**Hand-over after the visit: robot for cabinet panels**

The customer makes workshop transport equipment and sells it from a catalogue to small and mid-sized furniture plants. They want an autonomous mobile robot that carries one cabinet's panels in an open bin from the saw to the assembly bench. Volume is 500 a year.

**Load.** Rated payload is 200 kg, bin included. A usual set is two panels of 690 × 370 mm, one of 910 × 350 and one of 600 × 210, all 18 mm thick. Fitters must be able to take any panel without unstacking the rest.

**Driving**
- At least 0.9 m/s, and 5% ramps at full load.
- A full stop within 0.6 m on the level.
- Turns round on the spot in a 1.8 m aisle.
- Crosses door sills up to 15 mm.
- Ten hours on a charge, with 15 km of travel, half of it at full load.

**Size.** Loaded, no wider than 850 mm, for the doors, and no higher than 900 mm. With its bin empty it may weigh 120 kg, the limit of their lift table.

**Charging.** Their 24 V docks stay. The robot drives straight onto two sprung fingers, 84 mm above the floor and 52 mm apart.

**Surroundings.** Dry indoor halls with people on foot, IP20. It must satisfy ISO 3691-4.

**Service.** One person changes the battery with the bin loaded. A robot that has shut down must roll when pushed by hand.

**Cost.** Works cost up to €12,000, and no more than €80,000 for all tooling.

**The maker.** A sheet-metal and machining shop with its own joinery. Plastic parts are bought in. Their deburring tumbler takes nothing longer than 400 mm.

# The design

## What the brief asks of wheels and frame

I take 65 kg for the base and 32 kg for the bin with its supports. With the rated 200 kg, which includes the bin, I design for 270 kg, or 2,650 N.

- **Ramp:** 5% takes 132 N and 2% rolling drag 53 N. That is 93 N, or 5.8 N·m, on each 125 mm drive wheel.
- **Ramp while accelerating at 0.4 m/s²:** 9.2 N·m on each wheel.
- **Uneven floor:** if one corner lifts, two casters carry nearly all that the drive wheels leave, about 1,000 N each.
- **Docking:** held to their rated torque, the drives push with 2 × 9.7 / 0.0625 = 310 N.

## Turning in 1.8 m with long panels

| Choice | Taken | Rejected, and why |
|---|---|---|
| Drive | Two wheels near the middle, four casters | Drive wheels at the rear, x 345: the bin's front tip would sweep a 2.18 m circle |
| Panels | On their long edges, leaning on low walls, the second 690 mm panel on the tall divider | Flat: the lower ones must be unstacked. On end: 438 + 910 mm exceeds 900 |
| Floor structure | Folded sheet with a battery tunnel | 10 mm plate, 836 × 500: 33 kg against about 10 |
| Motors | Right-angle, lying beside the tunnel | Straight: 75 mm is free between tunnel and arm, and motor, brake and encoder alone take 154 |
| Large covers | Vacuum formed | Injection moulded: tools for an 880 × 570 shell and a larger deck would use up the tooling budget |

The axle lies at x 38. The tall middle divider reaches x −743, so the robot turns in 2 × 781 = 1,562 mm.

## Keeping the drive wheels on the floor

Six wheels on a rigid frame would leave a drive wheel hanging in any dip. Each therefore sits on a trailing arm, 250 mm long, which swings ±4.5° and gives 19.6 mm each way.

A 12.1 N/mm spring, compressed by 37 mm, pushes with 451 N at 150 mm from the pivot. That gives 271 N at the wheel, and the drive unit's own weight brings it to about 310 N. Much more would unload the casters: the empty robot weighs 950 N, and the two wheels already take 620. A set screw under the spring adjusts the force.

The pivot is ahead of the wheel at axle height, so braking takes a quarter of its force off the wheel. At friction 0.6, 0.6 × 310 / 1.15 = 162 N remain, or 10.1 N·m. Driving forward presses the wheel down instead: 0.6 × 310 / 0.85 = 219 N, or 13.7 N·m, above the 9.2 needed.

Motor torque is 0.64 × 18 × 0.85 = 9.8 N·m, rated at 9.7. At 3,000 rpm the 18:1 gearbox gives 1.09 m/s. The wheel's axle runs in two 6004 bearings in the arm, and its stub slides on a key in the gearbox, so the gearbox doesn't locate the shaft endwise a second time.

From rest, the drives can't push the front casters over a 15 mm sill. If the robot has stopped at one, the control must back it off 1.5 m (a routine that isn't in the model yet), provided the scanners find the way clear; at 0.4 m/s² it then comes back at 1.09 m/s. Astride a sill 60 mm wide, it has only 345 − 60 − 2 × 41 = 203 mm before the next wheels meet the sill, which gives 0.4 m/s.

A rubber stop over the axle ends the upward travel; a shoulder screw ends the drop. A steel deflector reaches down to 27 mm ahead of each gearmotor, whose lowest point is at 30.5 on a level floor.

## From the bin down to the casters

The bin stands on two slotted profiles and four posts. The posts stand on 30 × 30 × 2 tubes, welded between crossbars whose ends rest on legs above the caster pads. With the load centred, a post carries 490 N. The tube sees 47 N·m at the rear post, or 31 MPa beside its 10 mm hole, against 235. The whole load on that post would give 172 N·m and 112 MPa.

The 12.7 mm pads take the casters' stems. With 1,000 N on a caster that trails outward, 98 mm from the leg's face, a pad sees 91 MPa without help from the chassis.

The front plate carries the dock contacts at 84 mm, 3 mm behind the fender's face. Hung only from the chassis' wings, it would bend with 310 × 74 N·mm and reach 224 MPa, too much for DX51D. A second foot on the tunnel's floor brings that to 96 MPa.

## Seeing people all round

A robot that turns on the spot sweeps with its rear too. Two 270° safety scanners at opposite corners look through a slot between 180 and 220 mm; one alone leaves a quarter blind. A camera looks forward, and ultrasonic modules look both ways.

Two emergency stops in series sit outside the bin, at opposite corners, where panels can't cover them. The safety PLC opens two contactors in series, which cut the motors and let the spring-applied brakes close.

## Pieces, materials and processes

| Family | Material | Process, and what it asks |
|---|---|---|
| Chassis, most brackets | S235, 2.28 mm | Laser and brake. The chassis, the sills (500 mm) and the bridge (682 mm) are too long for the tumbler, so a mill breaks their exposed edges by 0.3 mm |
| Pads, sills, deflectors | S235 plate | Laser; pads and sills tapped |
| Tubes, posts | S235 | Sawn, turned, welded. Post threads are cut in one jig after welding, so distortion doesn't shift them. Long tubes (510 mm) and crossbars (430), like rails (500) and bearers (480), are deburred by hand |
| Bridge, front plate, shield | DX51D, 0.91 and 1.9 mm | Laser and brake; no paint needed |
| Arms, clevises, hubs | 6061-T6 | Milled or turned |
| Treads | TPU | Moulded round the hub's rib and into twelve pockets |
| Shell, deck, fenders | ABS, 3 mm | Vacuum formed, 3° draft |
| Corner guards, button panel | ABS | Injection moulded in small tools |
| Rails, bearers | 6063-T6 profile | Sawn and drilled |
| Bin | MDF, 18 mm | Nesting router, lacquered |

Gearmotors, casters, battery, scanners, computer, PLC and switchgear are bought.

## Ten hours from one pack

Electronics take 69 W for ten hours. Travel lasts 15 km / 1.1 m/s = 3.8 h, with about 59 W for the motors and 10 W for coils and brakes. Together that is 950 Wh; seven cells of 40 Ah hold 1,036.

## Cables, assembly and service

Looms run over the bridge and along its sides. Motor leads rise through grommets near the arm pivots, where they move least. Lamp leads are laid in the shell at the bench and meet the frame's leads at plugs under hatches.

The welded frame is coated first. Casters, drive units, bridge, switchgear, front plate and scanners follow, then battery, fenders, shell, deck and bin. Each drive unit goes on with its spring slack, and the shoulder screw draws it up.

The battery slides out at the rear after its plugs and two screws are undone. Breakers and the brake release face the shell's rear opening. The release is fed straight from the main switch through its own breaker, so it works on a robot that has shut down.

## Check against the brief

| Target | Verdict |
|---|---|
| 200 kg payload | Missed by the casters on an uneven floor: 1,000 N is 102 kg, against 100. The rest is to be tested; no frame has been loaded. I'd watch the corners of the tunnel floor's front window and the bridge's rear feet |
| Any panel without unstacking | To be tested; the room for fingers has to be tried. Each panel leans on a wall of its own. If the second 690 mm panel leaned on the first, it would have to be tipped away, so it leans the other way, on the tall middle divider. Of the 175 mm between their two walls, the leans take 88 and 43 and the panels 35; 9 remain between their feet, and more above |
| 0.9 m/s | Met, 1.09 |
| 5% ramp | Met, 5.8 N·m of 9.7; grip gives 10.1 even in reverse |
| Stop in 0.6 m | To be tested; 0.43 m from 1.1 m/s at friction 0.6, if the brakes hold 10.1 N·m. That leaves 0.15 s for scanner, PLC, contactors and brakes to respond; their times have to be added up before release |
| 1.8 m aisle | Met for size, 1.56 m. Turning at full load is to be tested, since caster scrub may make the drive wheels slip |
| 15 mm sills | Missed from rest: two front casters ask at least 870 N, and grip gives about 440. To be tested rolling, and with the control's run-up after a stop, also astride the sill; should a test fail, may we lay 5% wedges, 300 mm long, on both sides? |
| Ten hours | To be tested; 950 of 1,036 Wh. The 8% left won't cover the pack's ageing, so a larger one has to be worked out |
| 850 wide, 900 high | Met, 741 and about 801 |
| 120 kg | Met by estimate, 97 |
| Existing docks | Contacts met, 84 high and 52 apart. To be tested on site: bin and divider overhang the front from about 400 mm up, and a tall dock housing would meet them, so we must ask the customer for its height |
| IP20, ISO 3691-4 | IP20 missed: a 12.5 mm ball passes the 40 mm scan slot, and the fuse board and the main switch's studs inside are bare. Both need covers, and the shield closed ends. ISO 3691-4 is to be tested, once the safety functions' performance levels are worked out |
| Battery change by one person | Met, 9.6 kg to slide out; bin and covers stay on |
| Rolls when pushed | Missed with a flat pack: the brakes release only while the main switch is on and the pack has charge. Push force to be tested. The gearmotors need brakes with a sprung hand release, worked from the rear opening; its linkage and cost have to be worked out |
| €12,000, €80,000 tooling | Not costed. Formed covers, folded sheet and only small mouldings serve it; both sums are due before release, for 500 a year |

Two points need a closer look. The divider runs 183 mm past the bin's front wall, above the scan plane, so the scanners' protective fields must be measured from its tip, and in a turn cover its 1,562 mm circle. Whether they fit the aisle, with 119 mm to spare on each side, has to be worked out. With a corner lifted, a caster briefly carries just over its 100 kg rating. Stronger casters of the same height must replace these; their rating has to be worked out with the knock of a 15 mm sill.

The model that follows still has the 100 kg casters, the 40 Ah pack, brakes without a hand release and electrics short of IP20. I won't release it until all four are put right.

design.py (build123d, millimetres) builds the pieces and their assembly, and ends with product, the parts list, where each made piece names the folder of its shop programs. Its other words: bodies: what moves as one, the first standing still; joins: how the copies of a body hold; joints: a tree, each at 0 in the pose drawn; holds_by: the pair that keeps a setting, or hand, or load; stops: copies that meet at the end of a range; couples: gears, screws, belts and cables; rolls: how it runs on the floor; springs: their two ends; order: each copy with the way it comes from, and how far; show: about six seconds of the product at work; along: threaded on before the wire is fixed; prop: only held or worked on; carries: the load of its use; yearly: how many are made in a year; spec: the ratings, loads, sizes and flows of such a product; drives: what moves each axis; tools: tool points with their payload; unit: two parts of one bought reducer or screw; harnesses: wires and cables with their ends, holds and runs, cut to length. Part 1 of 4:

FILE: design.py
import math
from collections import namedtuple

from build123d import *

# +x is the rear, -y the robot's left side.

X, Y, Z = Vector(1, 0, 0), Vector(0, 1, 0), Vector(0, 0, 1)
SIDES = (-1, 1)
CORNERS = [(i, j) for i in SIDES for j in SIDES]
STANDING = (Align.CENTER, Align.CENTER, Align.MIN)
PITCH = {3: 0.5, 4: 0.7, 5: 0.8, 6: 1, 8: 1.25, 10: 1.5, 12: 1.75, 16: 1}

# Base and wheels
LENGTH, WIDTH, DECK_Z, CLEARANCE = 890, 580, 352, 50
CORNER_X, CORNER_Y = 376, 221  # scanner axes, and the centres of the covers' corners
WHEEL_D, WHEEL_W, TRACK, AXLE_X = 125, 32, 445, 38
AXLE_Z = WHEEL_D / 2
CASTER_X, CASTER_Y, TRAIL, CASTER_RIM = 345, 203, 38, 104

# Frame
PLATE, SHEET, THIN, SILL_T, PAD_T, BEND_R = 2.28, 1.9, 0.91, 9.53, 12.7, 2.5
CLINCH_HOLE, CLINCH_BODY, RIVET_NUT_D, RIVET_NUT_HEAD, RIVET_NUT_L = {4: 5.4, 5: 6.4}, {4: 7.9, 5: 8.7}, 6, 7, 10
WING_Z, WING_Y, TUNNEL_Y, END_X = 157, 250, 95, 418
UNDER_Z = WING_Z - PLATE
CASTER_Z, SILL_Z = UNDER_Z - PAD_T, UNDER_Z - SILL_T
WING_X = END_X - PLATE - BEND_R
LIP_X, LIP_H, WING_R, EDGE_BREAK = 235, 20, 15, 0.3
TABS, TAB_TOP, TAB_SCREW_Z = ((103, 135), (170, 186)), 176, 169
TUBE, TUBE_WALL, TUBE_R, HOOP_X, HOOP_Y, FRAME_Z = 30, 2, 3, 270, 200, 312
PAD_L, PAD_W, SILL_W, SILL_NOTCH = 95, 40, 64, (90, 14)
STAY_XS, STAY_T, STAY_Z = (-115, 155), 4.76, 32
DEFLECTOR_X, DEFLECTOR_Z = -243.5, 27  # lower than the gearmotor, and clear of a 20 sill
POST_XS, POST_D, POST_SPIGOT, POST_THREAD = (-230, 160), 20, 10, 20
OUTRIGGER_L, RAIL_POST_D, RAIL_POST_SPIGOT, RAIL_POST_THREAD = 58, 14, 8, 13
POST_PLAY, RAIL_PLAY = 3, 2.5  # round a welded post, in the covers and in the rail; the eight threads are cut in one jig after welding
BRIDGE_XS, BRIDGE_Y, BRIDGE_Z, BRIDGE_FOOT = (-372, 310), 97, 232, 118
BRIDGE_SCREWS = [(x, s * 109) for x in (-340, -110, 10, 230) for s in SIDES]
BRIDGE_WINDOWS, WINDOW = (-305, -180, -50, 80, 210), (90, 36)
UPRIGHT_Y, UPRIGHT_W, UPRIGHT_H, UPRIGHT_FOOT, UPRIGHT_SCREW = 78, 22, 76, 24, 15
RETAINER_SCREW_Y = 110
FRONT_X, FRONT_SCREWS = -410, [(-392, s * 108) for s in SIDES]
APRON_W, APRON_FOOT, APRON_SCREWS = 170, 26, [(FRONT_X + 15, s * 45) for s in SIDES]
BRACKET_BACK, BRACKET_SCREWS = -54, (-69, -92)  # along a corner's diagonal

# Drive units
ARM_Y, ARM_T, PIVOT, SWING = 186, 32, (-250, 0), 4.5  # the wheel rises and drops 20
SPRING_X, SEAT_Y, BELLY_Y, LIMIT_X, LIMIT_Y, LIMIT_HOLE, ARM_TOP = -100, 8, -16, -190, -2.5, 20, 22
ARM_OUTLINE = [(-265, -15, 14), (-226, -15, 12), (-212, LIMIT_Y, 10), (-168, LIMIT_Y, 10), (-148, BELLY_Y, 12), (-62, BELLY_Y, 30), (-30, -32, 16), (32, -32, 14),
               (32, 32, 14), (-30, 32, 16), (-66, SEAT_Y, 16), (-130, SEAT_Y, 16), (-158, ARM_TOP, 16), (-265, ARM_TOP, 18)]
PIVOT_X, PIVOT_Z = AXLE_X + PIVOT[0], AXLE_Z + PIVOT[1]
BEARING_BORE, BEARING_D, BEARING_W, BEARING_RING = 20, 42, 12, 27  # 6004
SPACER_W, SHOULDER_W, SHOULDER_D = 5, 4.8, 37  # the outer rings slide in their seats, with 0.2 of end float
BEARING_END, BEARING_SEAT = SPACER_W / 2 + BEARING_W, BEARING_D + 0.01  # H7
PIN_D, PIN_PLAY, PIN_HEAD, BUSH_D, BUSH_L, BUSH_FLANGE = 12, 0.04, (18, 3), 14, 12, 1
CLIP_GROOVE, CLIP_T = 9, 1.1  # DIN 6799
MOUNT_L, MOUNT_W, MOUNT_T, CHEEK_L, MOUNT_GAP, MOUNT_ROOT, CHEEK_CHAMFER = 56, 60, 12, 28, 34.3, (30, 62, 36), 1
DOWEL_D, DOWEL_HOLE = 5, 4.98
MOUNT_DROP = SILL_Z - PIVOT_Z
MOUNT_H = MOUNT_DROP + 13
MOUNT_SCREWS, MOUNT_DOWEL_X = [(i * 21, j * 24) for i, j in CORNERS], 21
BUMP_D, BUMP_H, BUMP_STUD = 35, 30, 9  # over the axle: takes the wheel's 1200 N on a threshold
LIMIT_D, LIMIT_L, LIMIT_M, LIMIT_THREAD, LIMIT_WASHER, BUFFER = 12, 100, 10, 16, (37, 13, 3), (30, 6)  # ISO 7379, ISO 7093
GEAR_BOLTS, GEAR_HALF, RATIO = [(i * 21, j * 21) for i, j in CORNERS], 32, 18
MOTOR_OFF = ARM_T / 2 + GEAR_HALF
MOTOR_Y, MOTOR_D, BRAKE_D, ENCODER_D = ARM_Y - MOTOR_OFF, 63, 58, 44
MOTOR_FROM, BRAKE_FROM, ENCODER_FROM, ENCODER_TO = 72, 172, 202, 226
STUB_D, STUB_END, COLLAR_D, COLLAR_W, AXLE_END, AXLE_THREAD = 14, -50, 26, 4, 43, 20
STUB_GAP = 1  # the stub slides on its key in the gearbox's output
KEY_L, KEYS = 20, {"hub": (6, BEARING_BORE, 3.5, 29), "gear": (5, STUB_D, 3, -35)}  # DIN 6885 A: width, shaft, depth, place
HUB_D, HUB_FACE, HUB_DISH, HUB_HOLE, END_WASHER = 110, 44, 94, 16, (30, 8.5, 3)
RIM_RIB_D, RIM_RIB_W, RIM_POCKETS, RIM_POCKET = 114, 12, 12, (6, 3)  # they key the tread sideways and against the torque
WHEEL_MID = TRACK / 2 - ARM_Y
SPRING_D, SPRING_WIRE, SPRING_COILS, SPRING_FREE = 34, 4, 8, 100  # 12.1 N/mm, 450 N fitted: 310 N on the wheel, 225 N at full droop
SEAT_D, SEAT_T, SEAT_SPIGOT, SEAT_H, SEAT_POCKET = 32, 3, 25, 12, (8.2, 6)
PRELOAD_M, PRELOAD_L, PRELOAD_LIFT = 8, 45, 6  # a turn adds 9 N to the wheel: 275 N at a lift of 1 for the bare base, 345 N at 11 for a heavier top
SPRING_Z = AXLE_Z + SEAT_Y + PRELOAD_LIFT + SEAT_T
SPRING_L = SILL_Z - SEAT_T - SPRING_Z

# Covers
WALL, DRAFT, EDGE_R = 3, 3, 6
SLOPE = math.tan(math.radians(DRAFT))
SHELL_Z, SHELL_R, SHELL_INNER_R = 220, 64, 3.6
SHELL_TOP = FRAME_Z + WALL
HATCHES = [((-245, 232), (-172, 172), 20), ((292, 376), (-72, 66), 12), *[((-55, 45), (s * 208, s * 266), 12) for s in SIDES]]  # the small ones bare the lamps' plugs
REAR_OPENING_W, REAR_OPENING_Z, REAR_LIGHT = 240, 268, 230
SHELL_SCREWS = [(x, s * HOOP_Y) for x in (-130, 60) for s in SIDES]
DECK_RIM, DECK_R, RAISED_XS, RAISED_Y, RAISED_R = 298, 55, (-325, 215), 238, 25
DECK_GAP, DECK_TAPE, DECK_TAPE_X = 1.4, (20, 280, 2), 395
SHOULDER_Z, WALL_SCATTER = SHELL_TOP + DECK_GAP + WALL, 0.2  # formed walls vary in thickness
FENDER_R, FENDER_TOP, FENDER_DEPTH, ARCH_Z, SKIRT_Z = 62, 180, 24, 129, 22
FENDER_X, FENDER_Y = CORNER_X + FENDER_R, CORNER_Y + FENDER_R
SIDE_END, FRONT_END = 337, 191
SIDE_FENDER = [(-SIDE_END, FENDER_TOP, 9), (-SIDE_END, ARCH_Z, 9), (-222, ARCH_Z, 45), (-182, SKIRT_Z, 14), (222, SKIRT_Z, 14),
               (238, ARCH_Z, 40), (SIDE_END, ARCH_Z, 9), (SIDE_END, FENDER_TOP, 9)]
FRONT_FENDER = [(-FRONT_END, FENDER_TOP, 9), (-FRONT_END, ARCH_Z, 9), (-126, ARCH_Z, 35), (-112, CLEARANCE, 14), (112, CLEARANCE, 14),
                (126, ARCH_Z, 35), (FRONT_END, ARCH_Z, 9), (FRONT_END, FENDER_TOP, 9)]
HEAD_NOTCH, HEAD_NOTCH_Z = (16, 36, 6), 172  # in the front fender's rim: room to level the scanner
BOSS_L, BOSS_W, BOSS_H, BOSS_SCREW, BOSS_XS, BOSS_YS = 52, 50, 15, 45, (-190, 20, 230), (-55, 55)
LIGHT_X, SIDE_LIGHT, FRONT_LIGHT, TAPE_IN, TAPE_W, TAPE_T = 20, 520, 300, 15, 10, 2
DIFFUSER = [(7, 0), (9, 0), (9, 4), (21, 4), (21, 0), (23, 0), (23, 4), (66, 4, 3), (66, 33), (64, 33), (64, 6, 1), (7, 6, 2)]  # slides out under the shell with its fender
GUARD_FROM, GUARD_Z, GUARD_DRAFT = (SIDE_END + 3 - CORNER_X, FRONT_END + 3 - CORNER_Y), 122, 1.5
SHUT_OFF = 3  # lean of the guards' and the button panel's open ends, where cavity and core meet
GUARD_SCREWS = [(24, -10), (0, 16)]
PANEL_HALF, PANEL_TOP, PANEL_REACH, PANEL_GAP, BUTTON_Z, BUTTON_TURN = 45, 279, 63, 0.7, 257, 28
CATCH_X, CATCH_W, CATCH_H, RIB_T, MAGNET_D, MAGNET_T, MAGNET_Y, MAGNET_Z = 4, 28, 18, 2.2, 10, 3, 7, 264
PANEL_TAIL, KEEPER_TIP, KEEPER_W, KEEPER_PLAY = -36, -14, 70, 0.3
NECK_D, NECK_HOLE, NECK_L = 16, 16.5, 12  # M16 x 1 panel parts
REAR_LAMP_Y, REAR_LAMP_Z, MARKER_XS, MARKER_Z = 170, 258, (-316, 280), 243

# Profiles and bin
PROFILE, SLOT_W, SLOT_LIP, SLOT_FLOOR, CORE_D = 40, 8.2, 4.3, 7.5, 6.8  # 40 series, slot 8
RAIL_XS, RAIL_Y, FITTING_L, FITTING_H, FITTING_SEAT = (-300, 200), 265, 44, 45, 16
RAIL_X, RAIL_Z = sum(RAIL_XS) / 2, SHOULDER_Z + WALL_SCATTER + FITTING_H / 2
FITTING_SCREWS = (10, 34)
BIN_XS, BIN_W, BIN_Z, BIN_H, BOARD = (-560, 495), 660, 420, 190, 18
BEARER_L, RISER_D, FLOOR_BOLT_Y = 480, 40, 70
RISER_H = BIN_Z - PROFILE - DECK_Z
FLOOR_Z, WALL_H, BIN_END = BIN_Z + BOARD, BIN_H - BOARD, BIN_XS[1] - BOARD
SIDE_WALL_Y, DIVIDER_Y, SEAM_Y, TALL_L, TALL_H = (BIN_W - BOARD) / 2, 193, -166, 1220, 352
FRONT_WALL_H, FRONT_WALL_KNEE, DIVIDER_SCREW_ZS = 120, 170, (40, 100)
END_SCREW_ZS = (40, 132)
FLOOR_SCREW_XS, CROSS_SCREW_YS = (-470, -180, 110, 400), (-255, -95, 95, 255)
BOARD_YS = (-SIDE_WALL_Y, -DIVIDER_Y, 0, DIVIDER_Y, SIDE_WALL_Y)
CARGO = {"door": (690, 370, 382, 14), "side": (910, 350, 465, 20), "shelf": (600, 210, 458, 10)}  # length, height, rear end, lean

# Electrics
SCANNER_Z, SCANNER_W, SCANNER_H, SCANNER_HEAD, SCANNER_SEAM, SCANNER_CAP = 160.5, 102, 152, 62, 86, (118, 144)
SCANNER_SCREWS, SCANNER_SCREW_Z, SCANNER_LEAD_Z, SCANNER_GLANDS = (-41, -6), 238, 268, (0, -16.5)
SCANNER_WINDOW = [(-60, -54, 9), (54, -54, 53), (54, 54, 53), (-60, 54, 9)]  # in the shell's top, under the deck: room to level the scanner
CRADLE_BACK, STAND_W, STAND_FLANGE, STAND_H, ROLL_SCREW_ZS = -60, 48, 26, 99, (214, 247)
LEVEL_SLOT = (7.5, 5.5)  # 2 degrees each way, in pitch and in roll
BATTERY, BATTERY_GUIDE, BATTERY_PAD, PAD_SQUEEZED = (330, 180, 122), (280, 20, 3.5), (20, 80, 6), 4.2
BATTERY_AT = Vector(END_X - BATTERY[0] / 2, 0, CLEARANCE + PLATE)
BATTERY_STOP_AT, TONGUE_Z = BATTERY_AT - X * (BATTERY[0] / 2 + PAD_SQUEEZED), BATTERY_AT.Z + BATTERY[2] + PAD_SQUEEZED
SWITCH_Z, SWITCH_SCREW, INLET_Z, INLET_Y, ROCKER_HOLE = 240, 28, 192, 20, (30, 22)
SONAR_Y, SONAR_Z, SONAR_SCREW, SONAR_EYE = 153, 152, 26, 13
CAMERA_Z, CAMERA_SCREW, DOCK_Z, DOCK_SCREW = 132, 22.5, 84, 45
DOCK_FACE = 25  # the contacts lie 3 behind the fender's face; the dock's sprung fingers reach in
FRONT_WINDOWS = [(CAMERA_Z, 86, 22, 8), (DOCK_Z, 104, 28, 6)]  # middle above the floor, width, height, corner
DIN_X, DIN_Y, DIN_L, DIN_W, DIN_H, DIN_SCREWS = 138, 162, 226, 35, 7.5, (-100, 0, 100)  # EN 60715
END_STOP_W, END_STOPS = 6, [(44, -1), (244, -1), (31, 1), (101, 1), (125, 1), (243, 1)]  # x, side
DIN_Z = WING_Z + DIN_H
RESISTOR_AT, DIODE_AT, MINUS_AT, CONVERTER_AT = (Vector(x, -DIN_Y, DIN_Z) for x in (232, 124, 107, 73))
CONTACTORS_AT = [Vector(x, -DIN_Y, DIN_Z) for x in (200.5, 155.5)]
PLC_AT, ROUTER_AT = Vector(184, DIN_Y, DIN_Z), Vector(66, DIN_Y, DIN_Z)
CONTROLLER_AT, CONTROLLER_SCREWS = Vector(-112, 0, BRIDGE_Z), [(i * 64, j * 55) for i, j in CORNERS]
COMPUTER_AT, COMPUTER_SCREWS = Vector(-281, 0, BRIDGE_Z), [(i * 82, j * 45) for i, j in CORNERS]
STANDOFF_L, STANDOFF_D, PCB_T = 12, 4.2, 1.6
LIGHT_PCB, LIGHT_PCB_AT = (80, 150), Vector(35, 0, BRIDGE_Z - SHEET + STANDOFF_L)
LIGHT_PCB_HOLES = [(i * 35, j * 42) for i, j in CORNERS]
FUSE_PCB, FUSE_PCB_AT = (130, 100), Vector(-45, -175, UNDER_Z + STANDOFF_L)
FUSE_PCB_HOLES = [(i * 60, j * 46) for i, j in CORNERS]
SPEAKER_AT, SPEAKER_SCREWS = Vector(105, 0, BRIDGE_Z), [(0, s * 31) for s in SIDES]
SHIELD_AT, SHIELD = Vector(62, 0, BRIDGE_Z), (144, 160, 58)  # the roof stands clear of the leads that arch out of the plugs
SHIELD_SCREWS = [(i * 81, j * 60) for i, j in CORNERS]
SOCKET_AT, SOCKET_SCREW, SOCKET_SHELF, SERVICE_W, RELEASE_Z = Vector(312, 30, 309), 52, 50, 128, 258
BREAKER, BREAKER_YS = (22, 28, 40), {"Breaker": -50, "Board breaker": -24, "Release breaker": 2}
GROMMET_AT, GROMMET_HOLE = (-150, 138), 22
STOP_BOX_SCREWS, GLAND_OUT, STOP_SHELF = [(0, s * 27) for s in SIDES], Vector(56, 17, 30), 44
FRONT_STOP_AT, REAR_STOP_AT = Vector(BIN_XS[0], -245, 540), Vector(300, BIN_W / 2 + STOP_SHELF, 574)  # outside the bin, at opposite corners
STOP_BRACKET_SCREWS = [(s * 24, z) for s in SIDES for z in (-16, -48)]


# Modelling helpers

Drilled = namedtuple("Drilled", "at way d depth kind sink", defaults=("plain", 0))  # kind: plain, blind, flat, ream, tap, blind tap


def frame(at, z=Z, x=None):
    return Location(Plane(origin=at, z_dir=z, x_dir=x))


def xyz(v):
    return [round(c, 4) + 0 for c in v]


def outline(points, plane=Plane.XY):
    """A polygon of corners (u, v) or (u, v, radius)."""
    with BuildSketch(plane) as s:
        Polygon(*[p[:2] for p in points], align=None)
        for u, v, r in (p for p in points if len(p) == 3):
            fillet(s.vertices().sort_by_distance((u, v, 0))[0], r)
    return s.sketch


def oblong(us, vs, r=0):
    (u0, u1), (v0, v1) = sorted(us), sorted(vs)
    return [(u, v, r) if r else (u, v) for u, v in ((u0, v0), (u1, v0), (u1, v1), (u0, v1))]


def span(size, middle=0):
    return (middle - size / 2, middle + size / 2)


def prism(points, axis, ends, mode=Mode.ADD):
    """An outline extruded along x (drawn in y, z), y (in x, z) or z (in x, y)."""
    low, high = sorted(ends)
    plane = {"x": Plane.YZ.offset(low), "y": Plane.XZ.offset(-high), "z": Plane.XY.offset(low)}[axis]
    extrude(outline(points, plane), high - low, dir=plane.z_dir, mode=mode)


def block(xs, ys, zs, r=0, axis="z", mode=Mode.ADD):
    us, vs, ends = {"x": (ys, zs, xs), "y": (xs, zs, ys), "z": (xs, ys, zs)}[axis]
    prism(oblong(us, vs, r), axis, ends, mode)


def cut(xs, ys, zs, r=0, axis="z"):
    block(xs, ys, zs, r, axis, Mode.SUBTRACT)


def rod(d, at, way, length, mode=Mode.ADD, hexagon=False):
    with BuildSketch(Plane(origin=at, z_dir=way)) as s:
        RegularPolygon(d / 2, 6, major_radius=False) if hexagon else Circle(d / 2)
    extrude(s.sketch, length, dir=way, mode=mode)


def bore(d, at, way, depth, hexagon=False):
    rod(d, at, way, depth, Mode.SUBTRACT, hexagon)


def slotted(size, at, way, along, depth):
    with BuildSketch(Plane(origin=at, z_dir=way, x_dir=along)) as s:
        SlotOverall(*size)
    extrude(s.sketch, depth, dir=way, mode=Mode.SUBTRACT)


def seam(points, z, size=0.8):
    """The groove where two halves of a housing meet."""
    with BuildPart(mode=Mode.PRIVATE) as groove:
        prism(grown(points, size), "z", span(size, z))
        prism(grown(points, -size), "z", span(size, z), Mode.SUBTRACT)
    add(groove.part, mode=Mode.SUBTRACT)


def turned(points, mode=Mode.ADD):
    """A section of corners (radius, z) revolved about z."""
    revolve(outline(points, Plane.XZ), Axis.Z, mode=mode)


def ring(outer, inner, zs):
    turned(oblong((inner / 2, outer / 2), zs))


def folded(line, t):
    """The section of a sheet bent square at each inner point of its middle line."""
    points = [Vector(*p) for p in line]
    ways = [(b - a).normalized() for a, b in zip(points, points[1:])]
    faces = []
    for side in SIDES:
        off = [Z.cross(w) * side * t / 2 for w in ways]
        face = [tuple(points[0] + off[0])[:2]]
        for k, p in enumerate(points[1:-1]):
            inner = ways[k].cross(ways[k + 1]).Z * side > 0
            face.append((*tuple(p + off[k] + off[k + 1])[:2], BEND_R if inner else BEND_R + t))
        faces.append(face + [tuple(points[-1] + off[-1])[:2]])
    return faces[0] + faces[1][::-1]


def drafted(points, z0, z1, edge_r, draft=DRAFT):
    """An outline at z0, drawn up to z1 with draft and a rounded top edge."""
    with BuildPart(mode=Mode.PRIVATE) as p:
        extrude(outline(points, Plane.XY.offset(z0)), z1 - z0, taper=draft)
        if edge_r:
            fillet(p.edges().group_by(Axis.Z)[-1], edge_r)
    return p.part


def grown(points, by):
    """An anticlockwise outline with rounded corners, moved outward."""
    out = []
    for a, b, c in zip(points[-1:] + points, points, points[1:] + points):
        u, v = Vector(b[0] - a[0], b[1] - a[1]).normalized(), Vector(c[0] - b[0], c[1] - b[1]).normalized()
        shift = (u + v).cross(Z) * (by / (1 + u.dot(v)))
        out.append((b[0] + shift.X, b[1] + shift.Y, b[2] + math.copysign(1, u.cross(v).Z) * by))
    return out


def tap_drill(d):
    return round(d - PITCH[d] + 0.001, 1)


def drill(holes):
    patterns = {}
    for h in holes:
        patterns.setdefault(h[2:], []).append(frame(h.at, h.way))
    for (d, depth, kind, sink), places in patterns.items():
        with Locations(*places):
            Cylinder(d / 2, depth, align=STANDING, mode=Mode.SUBTRACT)
            if kind == "blind tap":
                Cylinder(tap_drill(d) / 2, depth + 3 * PITCH[d], align=STANDING, mode=Mode.SUBTRACT)
            if kind == "blind":
                with Locations((0, 0, depth)):
                    Cone(d / 2, 0.05, 0.3 * d, align=STANDING, mode=Mode.SUBTRACT)
            if sink:
                Cone(sink / 2, d / 4, (sink - d / 2) / 2, align=STANDING, mode=Mode.SUBTRACT)


def down(points, z, d, depth, kind="plain", about=(0, 0, 0), sink=0):
    about = Vector(about)
    return [Drilled(Vector(about.X + x, about.Y + y, z), -Z, d, depth, kind, sink) for x, y in points]


def corner(i, j, z=0):
    """On a corner's axis, with x along the diagonal, outward."""
    return frame((i * CORNER_X, j * CORNER_Y, z), Z, (i, j, 0))


def spot(place, *point):
    return (place * Pos(*point)).position


def heading(place, way=Z):
    return spot(place, *way) - place.position


def on_shell(along, z, way):
    """On the shell's sloping wall, with z pointing out of it."""
    reach = (CORNER_X if way.X else CORNER_Y) + SHELL_R - (z - SHELL_Z) * SLOPE
    across = Y if way.X else X
    return frame(way * reach + across * along + Z * z, way + Z * SLOPE, across)


SCANNER_CORNERS, GUARD_CORNERS, SWITCH_CORNER = [(-1, -1), (1, 1)], [(1, -1), (-1, 1)], (1, -1)
POSTS, RAIL_POSTS = ([(x, s * y) for x in POST_XS for s in SIDES] for y in (HOOP_Y, RAIL_Y))
REAR_LAMPS = [on_shell(s * REAR_LAMP_Y, REAR_LAMP_Z, X) for s in SIDES]
MARKERS = [on_shell(x, MARKER_Z, Y * s) for s in SIDES for x in MARKER_XS]
FITTING_FEET = [(x + i * u, s * RAIL_Y) for s in SIDES for x, i in zip(RAIL_XS, SIDES) for u in FITTING_SCREWS]
BRACKET_FEET = [tuple(spot(corner(*SWITCH_CORNER), u, 0, 0))[:2] for u in BRACKET_SCREWS]
SIDE_BOSSES = [(x, s * (FENDER_Y - BOSS_SCREW)) for s in SIDES for x in BOSS_XS]
FRONT_BOSSES = [(BOSS_SCREW - FENDER_X, y) for y in BOSS_YS]
DIN_FEET = [(DIN_X + x, s * DIN_Y) for s in SIDES for x in DIN_SCREWS]
UPRIGHT_X = HOOP_X + TUBE / 2
UPRIGHT_FEET = [(UPRIGHT_X + UPRIGHT_SCREW, s * UPRIGHT_Y) for s in SIDES]
CROSSBAR_NUT_YS = [s * y for y in (UPRIGHT_Y, SOCKET_SCREW) for s in SIDES]


def guard_feet(i, j):
    return [(i * (CORNER_X + x), j * (CORNER_Y + y)) for x, y in GUARD_SCREWS]


# Covers

SHELL_HOLES = [*down(POSTS, SHELL_TOP - SHELL_Z, POST_D + 2 * POST_PLAY, WALL), *down(SHELL_SCREWS, SHELL_TOP - SHELL_Z, 5, WALL),
               *down(FITTING_FEET, SHELL_TOP - SHELL_Z, 12, WALL), *down(RAIL_POSTS, SHELL_TOP - SHELL_Z, RAIL_POST_D + 2 * POST_PLAY, WALL + 1),
               *[Drilled(p.position - Z * SHELL_Z, -heading(p), NECK_HOLE, WALL + 1) for p in REAR_LAMPS + MARKERS]]
DECK_HOLES = [*down(POSTS, DECK_Z - DECK_RIM, POST_D + 2 * POST_PLAY, WALL), *down([(0, 0)], SHOULDER_Z - DECK_RIM, 19, WALL, about=SOCKET_AT),
              *down(FITTING_FEET, SHOULDER_Z - DECK_RIM, 5.5, WALL), *down(RAIL_POSTS, SHOULDER_Z - DECK_RIM, RAIL_POST_D + 2 * POST_PLAY, WALL)]
FRONT_FENDER_HOLES = down([(s * SONAR_Y + i * SONAR_EYE, SONAR_Z) for s, i in CORNERS], 0, 19, WALL)


def shell_form(inset=0):
    rim = oblong(span(2 * (CORNER_X + SHELL_R)), span(2 * (CORNER_Y + SHELL_R)), SHELL_R)
    return drafted(grown(rim, -inset), 0, SHELL_TOP - SHELL_Z - inset, SHELL_INNER_R if inset else EDGE_R)


def make_shell():
    with BuildPart() as p:
        add(shell_form())
        add(shell_form(WALL), mode=Mode.SUBTRACT)
        for xs, ys, r in HATCHES:
            cut(xs, ys, (0, SHELL_TOP), r)
        for c in SCANNER_CORNERS:
            extrude(outline(SCANNER_WINDOW, Plane(corner(*c))), SHELL_TOP, mode=Mode.SUBTRACT)
        cut((CORNER_X, LENGTH), span(REAR_OPENING_W), (0, REAR_OPENING_Z - SHELL_Z))
        notch = oblong((30, 80), span(2 * (PANEL_HALF + PANEL_GAP)))
        extrude(outline(notch, Plane(corner(*SWITCH_CORNER))), PANEL_TOP + PANEL_GAP - SHELL_Z, mode=Mode.SUBTRACT)
        drill(SHELL_HOLES)
    return p.part


def deck_form(inset=0):
    shoulder = SHOULDER_Z - DECK_RIM - inset
    with BuildPart(mode=Mode.PRIVATE) as p:
        add(drafted(grown(oblong(span(LENGTH), span(WIDTH), DECK_R), -inset), 0, shoulder, (SHELL_INNER_R if inset else EDGE_R) - 1))
        add(drafted(grown(oblong(RAISED_XS, span(2 * RAISED_Y), RAISED_R), -inset), shoulder, DECK_Z - DECK_RIM - inset, EDGE_R - inset))
        root = [e for e in p.edges().filter_by_position(Axis.Z, shoulder - 0.01, shoulder + 0.01)
                if abs(e.center().Y) <= RAISED_Y + 1 and RAISED_XS[0] - 1 <= e.center().X <= RAISED_XS[1] + 1]
        fillet(root, WALL + inset)
    return p.part


def make_deck():
    with BuildPart() as p:
        add(deck_form())
        add(deck_form(WALL), mode=Mode.SUBTRACT)
        drill(DECK_HOLES)
    return p.part


def fender_form(face, inset=0):
    """A pan with its outer face on z = 0; y is the height above the floor."""
    return drafted(grown(face, FENDER_DEPTH * SLOPE - inset), -FENDER_DEPTH, -inset, EDGE_R - inset)


def make_left_fender():
    with BuildPart() as p:
        add(fender_form(SIDE_FENDER))
        add(fender_form(SIDE_FENDER, WALL), mode=Mode.SUBTRACT)
    return p.part


def make_right_fender():
    with BuildPart() as p:
        add(make_left_fender())
        mirror(about=Plane.YZ, mode=Mode.REPLACE)
    return p.part


def make_front_fender():
    with BuildPart() as p:
        add(fender_form(FRONT_FENDER))
        add(fender_form(FRONT_FENDER, WALL), mode=Mode.SUBTRACT)
        for z, w, h, r in FRONT_WINDOWS:
            cut(span(w), span(h, z), (-WALL, 0), r)
        cut(span(HEAD_NOTCH[0], FRONT_END), span(HEAD_NOTCH[1], HEAD_NOTCH_Z), (-FENDER_DEPTH, HEAD_NOTCH[2] - FENDER_DEPTH))
        drill(FRONT_FENDER_HOLES)
    return p.part


BOSS_HOLES = down([(BOSS_SCREW - WALL, 0)], BOSS_H, 5, BOSS_H)


def make_fender_block():
    with BuildPart() as p:
        block((0, BOSS_L), span(BOSS_W), (0, BOSS_H))
        drill(BOSS_HOLES)
    return p.part


def diffuser_holes(places):
    """Ways for the key to the fender's screws."""
    return down([(x, BOSS_SCREW) for x in places], 6, 10, 2)


SIDE_DIFFUSER_HOLES, FRONT_DIFFUSER_HOLES = diffuser_holes(x - LIGHT_X for x in BOSS_XS), diffuser_holes(BOSS_YS)


def diffuser(length, holes):
    with BuildPart() as p:
        prism(DIFFUSER, "x", span(length))
        drill(holes)
    return p.part


def make_side_diffuser():
    return diffuser(SIDE_LIGHT, SIDE_DIFFUSER_HOLES)


def make_front_diffuser():
    return diffuser(FRONT_LIGHT, FRONT_DIFFUSER_HOLES)


def guard_form(height, hand, inset=0):
    """The rounded corner between two fenders, about the corner's axis; hand is the side of y that it lies on."""
    r = FENDER_R - inset
    return drafted(oblong((-2 * FENDER_R, r), (-2 * FENDER_R * hand, r * hand), r), 0, height - inset, EDGE_R - inset, GUARD_DRAFT)


def guard_ends(height, hand):
    return drafted(oblong((GUARD_FROM[0], 2 * FENDER_R), (GUARD_FROM[1] * hand, 2 * FENDER_R * hand)), 0, height, 0, SHUT_OFF)


def guard(height, hand):
    add(guard_form(height, hand))
    add(guard_form(height, hand, WALL), mode=Mode.SUBTRACT)
    add(guard_ends(height, hand), mode=Mode.INTERSECT)


def make_corner_guard():
    height, foot = FENDER_TOP - GUARD_Z, WING_Z - GUARD_Z
    with BuildPart() as p:
        guard(height, -1)
        bore(24, (CASTER_X - CORNER_X, CORNER_Y - CASTER_Y, height), -Z, WALL)  # way for the key to the caster's stem
        with BuildSketch(Plane.XY.offset(height - WALL)):
            with Locations(*[(x, -y) for x, y in GUARD_SCREWS]):
                Circle(4)
        extrude(amount=foot + WALL - height, taper=1)
        with BuildSketch(Plane.XY.offset(foot)):
            with Locations(*[(x, -y) for x, y in GUARD_SCREWS]):
                Circle(1.4)
        extrude(amount=height - WALL - foot, taper=0.6, mode=Mode.SUBTRACT)
    return p.part


def make_scanner_guard():
    height = UNDER_Z - GUARD_Z
    with BuildPart() as p:
        guard(height, 1)
        bore(PAD_W + 12, (CASTER_X - CORNER_X, CASTER_Y - CORNER_Y, height), -Z, WALL)
        drill(down(GUARD_SCREWS, height, 4.5, WALL))
    return p.part


PANEL_SLOPE, RIB_DRAFT, RIB_LEAN = math.tan(math.radians(GUARD_DRAFT)), 0.6, 0.07
BUTTON_SEATS = [Rot(0, 0, k * BUTTON_TURN) * frame((PANEL_REACH - (BUTTON_Z - SHELL_Z) * PANEL_SLOPE, 0, BUTTON_Z - SHELL_Z), X + Z * PANEL_SLOPE, Y) for k in (-1, 0, 1)]
BUTTON_HOLES = [Drilled(p.position, -heading(p), NECK_HOLE, WALL) for p in BUTTON_SEATS]


def panel_form(inset=0):
    """Three flats round the corner, one for each button; the room inside is open at the back."""
    turn, back, height = math.radians(BUTTON_TURN), PANEL_TAIL - 4 * inset, PANEL_TOP - SHELL_Z - inset
    knee = PANEL_REACH * math.tan(turn / 2)
    half = [(PANEL_REACH, knee, 12), (PANEL_REACH - (PANEL_HALF - knee) * math.tan(turn), PANEL_HALF, 6), (-PANEL_REACH, PANEL_HALF, 6)]
    with BuildPart(mode=Mode.PRIVATE) as p:
        add(drafted(grown([(x, -y, r) for x, y, r in half[::-1]] + half, -inset), 0, height, 4 - inset, GUARD_DRAFT))
        split(bisect_by=Plane(origin=X * back, z_dir=X.rotate(Axis.Y, SHUT_OFF)))
        fillet(p.faces().sort_by(Axis.X)[0].edges().sort_by(Axis.Z)[1:], 2)  # leads the panel into the shell and under the keeper
    return p.part


def panel_moulding():
    with BuildPart(mode=Mode.PRIVATE) as p:
        add(panel_form())
        add(panel_form(WALL), mode=Mode.SUBTRACT)
        rib = oblong((CATCH_X + MAGNET_T - RIB_LEAN, CATCH_X + MAGNET_T - RIB_LEAN + RIB_T), span(CATCH_W))
        extrude(outline(rib, Plane.XY.offset(PANEL_TOP - SHELL_Z - WALL)), -CATCH_H, taper=RIB_DRAFT)
    return p.part


def make_button_panel():
    with BuildPart() as p:
        add(panel_moulding())
        drill(BUTTON_HOLES)
    return p.part


# Profiles, along x

def profile_section():
    half, lip = PROFILE / 2, PROFILE / 2 - SLOT_LIP
    side = [(SLOT_FLOOR, 4.5), (lip - 2.5, 10, 0.5), (lip, 10, 0.5), (lip, SLOT_W / 2), (half + 1, SLOT_W / 2)]
    slot = outline([(u, -v, *r) for u, v, *r in side] + side[::-1])
    with BuildSketch(Plane.YZ) as s:
        RectangleRounded(PROFILE, PROFILE, 3)
        with PolarLocations(0, 4):
            add(slot, mode=Mode.SUBTRACT)
        with GridLocations(30, 30, 2, 2):
            RectangleRounded(5.5, 5.5, 1, mode=Mode.SUBTRACT)
        Circle(CORE_D / 2, mode=Mode.SUBTRACT)
    return s.sketch


RAIL_L = RAIL_XS[1] - RAIL_XS[0]
RAIL_SEATS = [Drilled(Vector(x - RAIL_X, 0, s * PROFILE / 2), Z * -s, d, PROFILE / 2 - SLOT_FLOOR, "flat")
              for s, d in zip(SIDES, (RAIL_POST_D + 2 * RAIL_PLAY, 12)) for x in POST_XS]  # for the posts and for their screws' heads
RAIL_HOLES = [*[Drilled(X * (s * RAIL_L / 2), X * -s, 8, 18, "tap") for s in SIDES], *down([(x - RAIL_X, 0) for x in POST_XS], SLOT_FLOOR, 7, 2 * SLOT_FLOOR)]
BEARER_HOLES = [*down([(s * HOOP_Y, 0) for s in SIDES], PROFILE / 2, 15, PROFILE / 2 - SLOT_FLOOR, "flat"),
                *down([(s * HOOP_Y, 0) for s in SIDES], SLOT_FLOOR, 9, PROFILE / 2 + SLOT_FLOOR),
                *[Drilled(Vector(s * FLOOR_BOLT_Y, 0, -PROFILE / 2), Z, 9, PROFILE / 2 + SLOT_FLOOR) for s in SIDES]]  # the bin's bolts can't bottom
FITTING_HOLES = [Drilled(X * FITTING_L, -X, 14, FITTING_L - FITTING_SEAT, "flat"), Drilled(X * 0, X, 9, FITTING_SEAT),
                 *[Drilled(Vector(u, 0, -FITTING_H / 2), Z, 5, 9, "blind tap") for u in FITTING_SCREWS]]


def make_side_rail():
    with BuildPart() as p:
        extrude(profile_section(), RAIL_L / 2, both=True)
        drill(RAIL_SEATS + RAIL_HOLES)
    return p.part


def make_bearer():
    with BuildPart() as p:
        extrude(profile_section(), BEARER_L / 2, both=True)
        drill(BEARER_HOLES)
    return p.part


def make_rail_fitting():
    with BuildPart() as p:
        block((0, FITTING_L), span(PROFILE), span(FITTING_H), 3, "x")
        drill(FITTING_HOLES)
    return p.part


def chamfered(outer, inner, z0, z1, c=0.5):
    return [(inner / 2, z0), (outer / 2 - c, z0), (outer / 2, z0 + c), (outer / 2, z1 - c), (outer / 2 - c, z1), (inner / 2, z1)]


RISER = chamfered(RISER_D, 9, 0, RISER_H)


def make_riser():
    with BuildPart() as p:
        turned(RISER)
    return p.part


# Bin: each board lies flat about its middle plane, with y up from the bin's floor

PILOT_D, PILOT_DEPTH, SCREW_HOLE, SCREW_SINK = 3, 34, 4.5, 8
LONG_SCREWS = [(x, y) for y in BOARD_YS for x in FLOOR_SCREW_XS]
CROSS_SCREWS = [(x, y) for x in (BIN_XS[0] + BOARD / 2, BIN_END + BOARD / 2) for y in CROSS_SCREW_YS]
FLOOR_BOLTS = [(x, s * FLOOR_BOLT_Y) for x in POST_XS for s in SIDES]
END_SCREWS = [(y, z) for y in BOARD_YS for z in END_SCREW_ZS]
FRONT_WALL_SCREWS = [(s * y, z) for y, zs in ((SIDE_WALL_Y, END_SCREW_ZS), (DIVIDER_Y, DIVIDER_SCREW_ZS)) for s in SIDES for z in zs]


def edge_pilots(places):
    return [Drilled(X * u, Y, PILOT_D, PILOT_DEPTH, "blind") for u in places]


def long_board(front_zs, face_pilots=()):
    """Stands between the front and end walls, and is screwed to both."""
    front = BIN_XS[0] + BOARD
    pilots = [Drilled(Vector(front, z, 0), X, PILOT_D, PILOT_DEPTH, "blind") for z in front_zs]
    return oblong((front, BIN_END), (0, WALL_H)), [*LONG_PILOTS, *pilots, *face_pilots]


def stop_pilots(u, z, screws):
    return [Drilled(Vector(u + a, z + b - FLOOR_Z, -BOARD / 2), Z, 2.5, 13, "blind") for a, b in screws]


def end_board(y0, y1):
    through = down([(y, z) for y, z in END_SCREWS if y0 < y < y1], BOARD / 2, SCREW_HOLE, BOARD, sink=SCREW_SINK)
    return oblong((y0, y1), (0, WALL_H)), through + edge_pilots(y for y in CROSS_SCREW_YS if y0 < y < y1)


LONG_PILOTS = edge_pilots(FLOOR_SCREW_XS) + [Drilled(Vector(BIN_END, z, 0), -X, PILOT_D, PILOT_DEPTH, "blind") for z in END_SCREW_ZS]
HALVING_W, HALVING_R = BOARD + 0.6, 6  # the front wall steadies the tall divider by a cross halving
NOTCH = (*span(HALVING_W, BIN_XS[0] + BOARD / 2), FRONT_WALL_H / 2 + HALVING_R, HALVING_R)
FRONT_HALF = [(HALVING_W / 2, FRONT_WALL_H / 2 - HALVING_R, HALVING_R), (HALVING_W / 2, FRONT_WALL_H), (FRONT_WALL_KNEE, FRONT_WALL_H, 30),
              (BIN_W / 2 - BOARD, WALL_H), (BIN_W / 2, WALL_H), (BIN_W / 2, 0)]
CABLE_Y = FRONT_STOP_AT.Y + GLAND_OUT.Y
CABLE_NOTCH = [(CABLE_Y - 9, 0), (CABLE_Y - 9, 20, HALVING_R), (CABLE_Y + 9, 20, HALVING_R), (CABLE_Y + 9, 0)]
BOARDS = {
    "bin_floor": (oblong(BIN_XS, span(BIN_W)),
                  [*[Drilled(Vector(x, y, -BOARD / 2), Z, SCREW_HOLE, BOARD, sink=SCREW_SINK) for x, y in LONG_SCREWS + CROSS_SCREWS],
                   *down(FLOOR_BOLTS, BOARD / 2, 9, BOARD, sink=17.9)]),
    "side_wall": long_board(END_SCREW_ZS, stop_pilots(REAR_STOP_AT.X, REAR_STOP_AT.Z, STOP_BRACKET_SCREWS)),
    "low_divider": long_board(DIVIDER_SCREW_ZS),
    "tall_divider": ([(BIN_END - TALL_L, 0), (NOTCH[0], 0), (NOTCH[0], *NOTCH[2:]), (NOTCH[1], *NOTCH[2:]), (NOTCH[1], 0),
                      (BIN_END, 0), (BIN_END, TALL_H), (BIN_END - TALL_L, TALL_H)], LONG_PILOTS),
    "end_wall": end_board(SEAM_Y + 0.5, BIN_W / 2),
    "short_end_wall": end_board(-BIN_W / 2, SEAM_Y - 0.5),
    "front_wall": (FRONT_HALF[::-1] + [(-u, *rest) for u, *rest in FRONT_HALF] + CABLE_NOTCH,
                   [*[Drilled(Vector(y, z, -BOARD / 2), Z, SCREW_HOLE, BOARD, sink=SCREW_SINK) for y, z in FRONT_WALL_SCREWS], *edge_pilots(CROSS_SCREW_YS),
                    *stop_pilots(FRONT_STOP_AT.Y, FRONT_STOP_AT.Z, [(y, x) for x, y in STOP_BOX_SCREWS])]),
    **{f"{name}_panel": (oblong((-size[0], 0), (0, size[1])), []) for name, size in CARGO.items()},
}


def board(name):
    edge, holes = BOARDS[name]
    with BuildPart() as p:
        prism(edge, "z", span(BOARD))
        drill(holes)
    return p.part


def make_bin_floor():
    return board("bin_floor")


def make_side_wall():
    return board("side_wall")


def make_low_divider():
    return board("low_divider")


def make_tall_divider():
    return board("tall_divider")


def make_end_wall():
    return board("end_wall")


def make_short_end_wall():
    return board("short_end_wall")


def make_front_wall():
    return board("front_wall")


def make_door_panel():
    return board("door_panel")


def make_side_panel():
    return board("side_panel")


def make_shelf_panel():
    return board("shelf_panel")


# Frame. Sheet pieces have their cut holes in the function, and their drilled ones in a list.

CHASSIS_NUTS = [
    *down(BRIDGE_SCREWS + FRONT_SCREWS + BRACKET_FEET, 0, CLINCH_HOLE[5], PLATE), *down(SIDE_BOSSES, 0, CLINCH_HOLE[4], PLATE),
    *[Drilled(Vector(END_X, s * RETAINER_SCREW_Y, TAB_SCREW_Z - WING_Z), -X, CLINCH_HOLE[5], PLATE) for s in SIDES],
    *[Drilled(Vector(i * END_X, j * SONAR_Y + s * SONAR_SCREW, TAB_SCREW_Z - WING_Z), X * -i, CLINCH_HOLE[4], PLATE) for i, j in CORNERS for s in SIDES]]
CHASSIS_HOLES = [*CHASSIS_NUTS, *down(DIN_FEET, 0, 6, PLATE), *down(guard_feet(*SCANNER_CORNERS[0]), 0, 4, PLATE),
                 *down(FUSE_PCB_HOLES, 0, STANDOFF_D, PLATE, about=FUSE_PCB_AT)]


def make_chassis():
    """A hat section: the battery tunnel between two wings, whose top is z = 0."""
    mid, wall, floor, edge = -PLATE / 2, TUNNEL_Y - PLATE / 2, CLEARANCE + PLATE / 2 - WING_Z, WING_Y
    lip = edge + BEND_R + PLATE / 2
    with BuildPart() as p:
        prism(folded([(-edge, mid), (-wall, mid), (-wall, floor), (wall, floor), (wall, mid), (edge, mid)], PLATE), "x", span(2 * WING_X))
        block(span(2 * WING_X), span(2 * edge), (-WING_Z, 0), WING_R, mode=Mode.INTERSECT)
        for s in SIDES:
            prism(folded([(s * (edge - 5), mid), (s * lip, mid), (s * lip, -LIP_H)], PLATE), "x", span(2 * LIP_X))
            bore(GROMMET_HOLE, (GROMMET_AT[0], s * GROMMET_AT[1], 0), -Z, PLATE)
            bore(LIMIT_M + 3, (AXLE_X + LIMIT_X, s * ARM_Y, 0), -Z, PLATE)
        for i, j in CORNERS:
            x = i * (END_X - PLATE / 2)
            bore(14, (i * CASTER_X, j * CASTER_Y, 0), -Z, PLATE)  # way for the key to the caster's stem
            for y0, y1 in TABS:
                prism(folded([(i * (WING_X - 5), mid), (x, mid), (x, TAB_TOP - WING_Z)], PLATE), "y", (j * y0, j * y1))
        prism(folded([(WING_X - 5, floor), (END_X - PLATE / 2, floor), (END_X - PLATE / 2, floor - 14)], PLATE), "y", span(48))
        for x in (-270, -70):
            cut(span(160, x), span(120), span(2 * PLATE, floor), 20)
        drill(down([f for c in GUARD_CORNERS for f in guard_feet(*c)], 0, 4, PLATE))
        drill(down(APRON_SCREWS, floor + PLATE / 2, 6, PLATE))
        drill(CHASSIS_HOLES)
    return p.part


PAD_HOLES = down([(0, 0)], PAD_T, 12, PAD_T, "tap")


def make_caster_pad():
    with BuildPart() as p:
        prism([(-PAD_L, -PAD_W / 2, 5), (0, -PAD_W / 2), (0, PAD_W / 2), (-PAD_L, PAD_W / 2, 5)], "z", (0, PAD_T))
        rod(PAD_W, (0, 0, 0), Z, PAD_T)
        drill(PAD_HOLES)
    return p.part


SILL_HOLES = [*down([(PIVOT_X + s * MOUNT_DOWEL_X, 0) for s in SIDES], SILL_T, DOWEL_D + 0.1, SILL_T),
              *down([(AXLE_X + SPRING_X, 0), *[(DIN_X + x, DIN_Y - ARM_Y) for x in DIN_SCREWS]], SILL_T, 5, SILL_T, "tap"),
              *down(MOUNT_SCREWS, SILL_T, 6, SILL_T, "tap", X * PIVOT_X), *down([(AXLE_X, 0)], SILL_T, 8, SILL_T, "tap"),
              *down([(AXLE_X + LIMIT_X, 0)], SILL_T, LIMIT_M, SILL_T, "tap")]


def make_sill():
    """Runs under a wing from caster pad to caster pad, and carries the drive unit; the wheel rises into its notch."""
    with BuildPart() as p:
        block(span(2 * (CASTER_X - PAD_L)), span(SILL_W), (0, SILL_T), 5)
        cut(span(SILL_NOTCH[0], AXLE_X), (SILL_W / 2 - SILL_NOTCH[1], SILL_W), (0, SILL_T), 10)
        drill(SILL_HOLES)
    return p.part

def make_fender_stay():
    """Hangs under a sill and backs the fender's skirt; x runs outward, y is the height above the floor."""
    inner, outer, skirt = ARM_Y - 10, ARM_Y + SILL_W / 2, FENDER_Y - WALL - 1
    with BuildPart() as p:
        prism([(inner, SILL_Z), (inner, 130, 20), (skirt - 17, STAY_Z, 5), (skirt, STAY_Z, 3), (skirt, 100, 10), (outer, SILL_Z)], "z", span(STAY_T))
    return p.part


def make_deflector():
    """Stands across the gearmotor's lane, welded to tunnel, wing and sill, and meets what lies on the floor first; x runs outward, y is the height above the floor."""
    lane, sill = MOTOR_Y + GEAR_HALF, ARM_Y - SILL_W / 2
    with BuildPart() as p:
        prism([(TUNNEL_Y, DEFLECTOR_Z, 5), (lane, DEFLECTOR_Z, 5), (lane, 46, 10), (sill, 70, 20), (sill, UNDER_Z), (TUNNEL_Y + 5, UNDER_Z), (TUNNEL_Y, UNDER_Z - 5)],
              "z", span(STAY_T))
    return p.part


def make_battery_stop():
    with BuildPart() as p:
        prism(folded([(-28, PLATE / 2), (-PLATE / 2, PLATE / 2), (-PLATE / 2, 35)], PLATE), "y", span(110))
    return p.part


def tube(length, mitres, holes):
    """Square tube along x; a mitred end is longest on top."""
    reach = length / 2 + TUBE
    with BuildPart() as p:
        block(span(2 * reach), span(TUBE), span(TUBE), TUBE_R, "x")
        cut(span(2 * reach), span(TUBE - 2 * TUBE_WALL), span(TUBE - 2 * TUBE_WALL), TUBE_R - TUBE_WALL, "x")
        a, b = (m * TUBE for m in mitres)
        prism([(-length / 2 + a, -TUBE), (length / 2 - b, -TUBE), (length / 2 + b, TUBE), (-length / 2 - a, TUBE)], "y", span(2 * TUBE), Mode.INTERSECT)
        drill(holes)
    return p.part


TUBE_Z, OUTRIGGER_Y = FRAME_Z - TUBE / 2, HOOP_Y + (TUBE + OUTRIGGER_L) / 2
TUBES = {
    "leg": (TUBE_Z - WING_Z, (0, 1), [Drilled(Vector(-40, 0, -TUBE / 2), Z, 4, TUBE_WALL)]),  # the hole vents the hoop
    "crossbar": (2 * HOOP_Y, (1, 1), [Drilled(Vector(y, -TUBE / 2, 0), Y, RIVET_NUT_D, TUBE_WALL, sink=RIVET_NUT_HEAD) for y in CROSSBAR_NUT_YS]),
    "long_tube": (2 * HOOP_X - TUBE, (0, 0), down([(x, 0) for x in POST_XS], TUBE / 2, POST_SPIGOT, TUBE_WALL)
                  + down([(x, 0) for x, _ in SHELL_SCREWS[::2]], TUBE / 2, RIVET_NUT_D, TUBE_WALL, sink=RIVET_NUT_HEAD)),
    "outrigger": (OUTRIGGER_L, (0, 0), down([(RAIL_Y - OUTRIGGER_Y, 0)], TUBE / 2, RAIL_POST_SPIGOT, TUBE_WALL)),
}


def make_leg():
    return tube(*TUBES["leg"])


def make_crossbar():
    return tube(*TUBES["crossbar"])


def make_long_tube():
    return tube(*TUBES["long_tube"])


def make_outrigger():
    return tube(*TUBES["outrigger"])


def post_section(d, spigot, height):
    return [(0, -3), (spigot / 2 - 0.6, -3), (spigot / 2 - 0.1, -2.5), (spigot / 2 - 0.1, 0), (d / 2, 0), (d / 2, height - 1), (d / 2 - 1, height), (0, height)]


POST_H, RAIL_POST_H = DECK_Z - FRAME_Z, RAIL_Z - SLOT_FLOOR - FRAME_Z
POST, RAIL_POST = post_section(POST_D, POST_SPIGOT, POST_H), post_section(RAIL_POST_D, RAIL_POST_SPIGOT, RAIL_POST_H)
POST_HOLES, RAIL_POST_HOLES = down([(0, 0)], POST_H, 8, POST_THREAD, "blind tap"), down([(0, 0)], RAIL_POST_H, 6, RAIL_POST_THREAD, "blind tap")


def make_load_post():
    with BuildPart() as p:
        turned(POST)
        drill(POST_HOLES)
    return p.part


def make_rail_post():
    """Stands through shell and deck, and bears on the core of a side rail."""
    with BuildPart() as p:
        turned(RAIL_POST)
        drill(RAIL_POST_HOLES)
    return p.part


BRIDGE_H = BRIDGE_Z - WING_Z
ON_BRIDGE = [(CONTROLLER_AT, CONTROLLER_SCREWS), (COMPUTER_AT, COMPUTER_SCREWS), (SPEAKER_AT, SPEAKER_SCREWS), (Vector(), UPRIGHT_FEET)]
BRIDGE_NUTS = [h for at, feet in (*ON_BRIDGE, (SHIELD_AT, SHIELD_SCREWS)) for h in down(feet, BRIDGE_H, CLINCH_HOLE[4], SHEET, about=at)]
BRIDGE_HOLES = [*BRIDGE_NUTS, *down(LIGHT_PCB_HOLES, BRIDGE_H, STANDOFF_D, SHEET, about=LIGHT_PCB_AT)]


def make_bridge():
    half = [(BRIDGE_Y - SHEET / 2, BRIDGE_H - SHEET / 2), (BRIDGE_Y - SHEET / 2, SHEET / 2), (BRIDGE_FOOT, SHEET / 2)]
    with BuildPart() as p:
        prism(folded([(-y, z) for y, z in half[::-1]] + half, SHEET), "x", BRIDGE_XS)
        for x in BRIDGE_WINDOWS:
            cut(span(WINDOW[0], x), span(2 * BRIDGE_FOOT), span(WINDOW[1], BRIDGE_H / 2), 12, "y")
        drill(down(BRIDGE_SCREWS, SHEET, 6, SHEET) + BRIDGE_HOLES)
    return p.part


def make_upright():
    with BuildPart() as p:
        prism(folded([(UPRIGHT_FOOT, SHEET / 2), (SHEET / 2, SHEET / 2), (SHEET / 2, UPRIGHT_H)], SHEET), "y", span(UPRIGHT_W))
        fillet(p.edges().filter_by(Axis.X).group_by(Axis.Z)[-1], 6)
        bore(5, (0, 0, TUBE_Z - BRIDGE_Z), X, SHEET)
        bore(5, (UPRIGHT_SCREW, 0, 0), Z, SHEET)
    return p.part


def make_retaining_plate():
    """Stands behind the battery, on x = 0, and presses it into the pads on the stop and under the tongue; z is the height above the floor."""
    tongue = TONGUE_Z + SHEET / 2
    half = [(54, 142, 8), (54, 112, 3), (100, 112, 5), (100, 160, 2), (118, 160, 3), (118, 178, 3), (78, 178, 3), (52, 158, 2)]
    with BuildPart() as p:
        prism(half + [(-y, z, r) for y, z, r in half[::-1]], "x", (0, SHEET))
        prism(folded([(SHEET / 2, 150), (SHEET / 2, tongue), (-26, tongue)], SHEET), "y", span(90))
        for s in SIDES:
            bore(6, (0, s * RETAINER_SCREW_Y, TAB_SCREW_Z), X, SHEET)
    return p.part


APRON_Z = CLEARANCE + PLATE - WING_Z
FRONT_PLATE_HOLES = [*down(FRONT_BOSSES, SHEET, CLINCH_HOLE[4], SHEET, about=X * -FRONT_X),
                     *[Drilled(Vector(x - FRONT_X, y, APRON_Z), Z, CLINCH_HOLE[5], SHEET) for x, y in APRON_SCREWS]]


def make_front_plate():
    """A bulkhead in the tunnel's mouth, bolted to both wings and to the tunnel's floor; it carries camera and dock contacts."""
    foot = APRON_Z + SHEET / 2
    with BuildPart() as p:
        prism(folded([(20, SHEET / 2), (SHEET / 2, SHEET / 2), (SHEET / 2, foot), (APRON_FOOT, foot)], SHEET), "y", span(APRON_W))
        block((SHEET + BEND_R, 32), span(2 * BRIDGE_FOOT), (0, SHEET), 4)
        for z, half, d, window in ((CAMERA_Z, CAMERA_SCREW, 3.4, 22), (DOCK_Z, DOCK_SCREW, 4.5, 44)):
            cut((0, SHEET), span(window), span(18, z - WING_Z), 5, "x")
            for s in SIDES:
                bore(d, (0, s * half, z - WING_Z), X, SHEET)
        drill(down(FRONT_SCREWS, SHEET, 6, SHEET, about=X * -FRONT_X) + FRONT_PLATE_HOLES)
    return p.part


def bracket_foot(half, top):
    """The web and foot of a bracket, about the corner's axis."""
    web, toe = BRACKET_BACK - PLATE / 2, BRACKET_SCREWS[1] - 10
    prism(folded([(toe, PLATE / 2), (web, PLATE / 2), (web, top)], PLATE), "y", span(2 * half))
    for s in SIDES:
        prism([(toe, s * 12), (toe, s * half), (BRACKET_SCREWS[0] - 4, s * half)], "z", (0, PLATE), Mode.SUBTRACT)
    drill(down([(u, 0) for u in BRACKET_SCREWS], PLATE, 5.5, PLATE))


STAND_FACE = CRADLE_BACK - PLATE
SCANNER_BRACKET_HOLES = [Drilled(Vector(STAND_FACE, 0, z - WING_Z), X, CLINCH_HOLE[5], PLATE) for z in ROLL_SCREW_ZS]


def make_scanner_stand():
    """A channel welded upright on the wing. The bracket rolls about its upper screw, and the lower one clamps it in the slot."""
    web, flange, tip = STAND_FACE - PLATE / 2, (STAND_W - PLATE) / 2, STAND_FACE - STAND_FLANGE
    lower, upper = (h.at for h in SCANNER_BRACKET_HOLES)
    with BuildPart() as p:
        prism(folded([(tip, -flange), (web, -flange), (web, flange), (tip, flange)], PLATE), "z", (0, STAND_H))
        fillet(p.edges().filter_by(Axis.Y).group_by(Axis.X)[0].group_by(Axis.Z)[-1], 12)
        bore(LEVEL_SLOT[1], upper, -X, PLATE)
        slotted(LEVEL_SLOT, lower, -X, Y, PLATE)
    return p.part


def make_scanner_bracket():
    """A cradle. The scanner pitches about its outer screws, and the inner ones clamp it in the slots."""
    web, cheek, z, tip = CRADLE_BACK - PLATE / 2, (SCANNER_W + PLATE) / 2, SCANNER_SCREW_Z - WING_Z, SCANNER_SCREWS[1] + 10
    with BuildPart() as p:
        prism(folded([(tip, -cheek), (web, -cheek), (web, cheek), (tip, cheek)], PLATE), "z", (z - 14, z + 19))
        prism([(web - 5, z - 14), (tip, z - 14, 6), (tip, z + 9, 6), (web + 12, z + 19), (web - 5, z + 19)], "y", span(2 * SCANNER_W), Mode.INTERSECT)
        block(span(PLATE, web), span(STAND_W - 8), (ROLL_SCREW_ZS[0] - 10 - WING_Z, z), 6, "x")
        slotted(LEVEL_SLOT, (SCANNER_SCREWS[0], -SCANNER_W, z), Y, Z, 2 * SCANNER_W)
        bore(LEVEL_SLOT[1], (SCANNER_SCREWS[1], -SCANNER_W, z), Y, 2 * SCANNER_W)
        drill(SCANNER_BRACKET_HOLES)
    return p.part


SWITCH_TOP = PANEL_TOP - WALL - WING_Z
SWITCH_BRACKET_HOLES = [Drilled(Vector(BRACKET_BACK, s * SWITCH_SCREW, SWITCH_Z - WING_Z), -X, CLINCH_HOLE[4], PLATE) for s in SIDES]
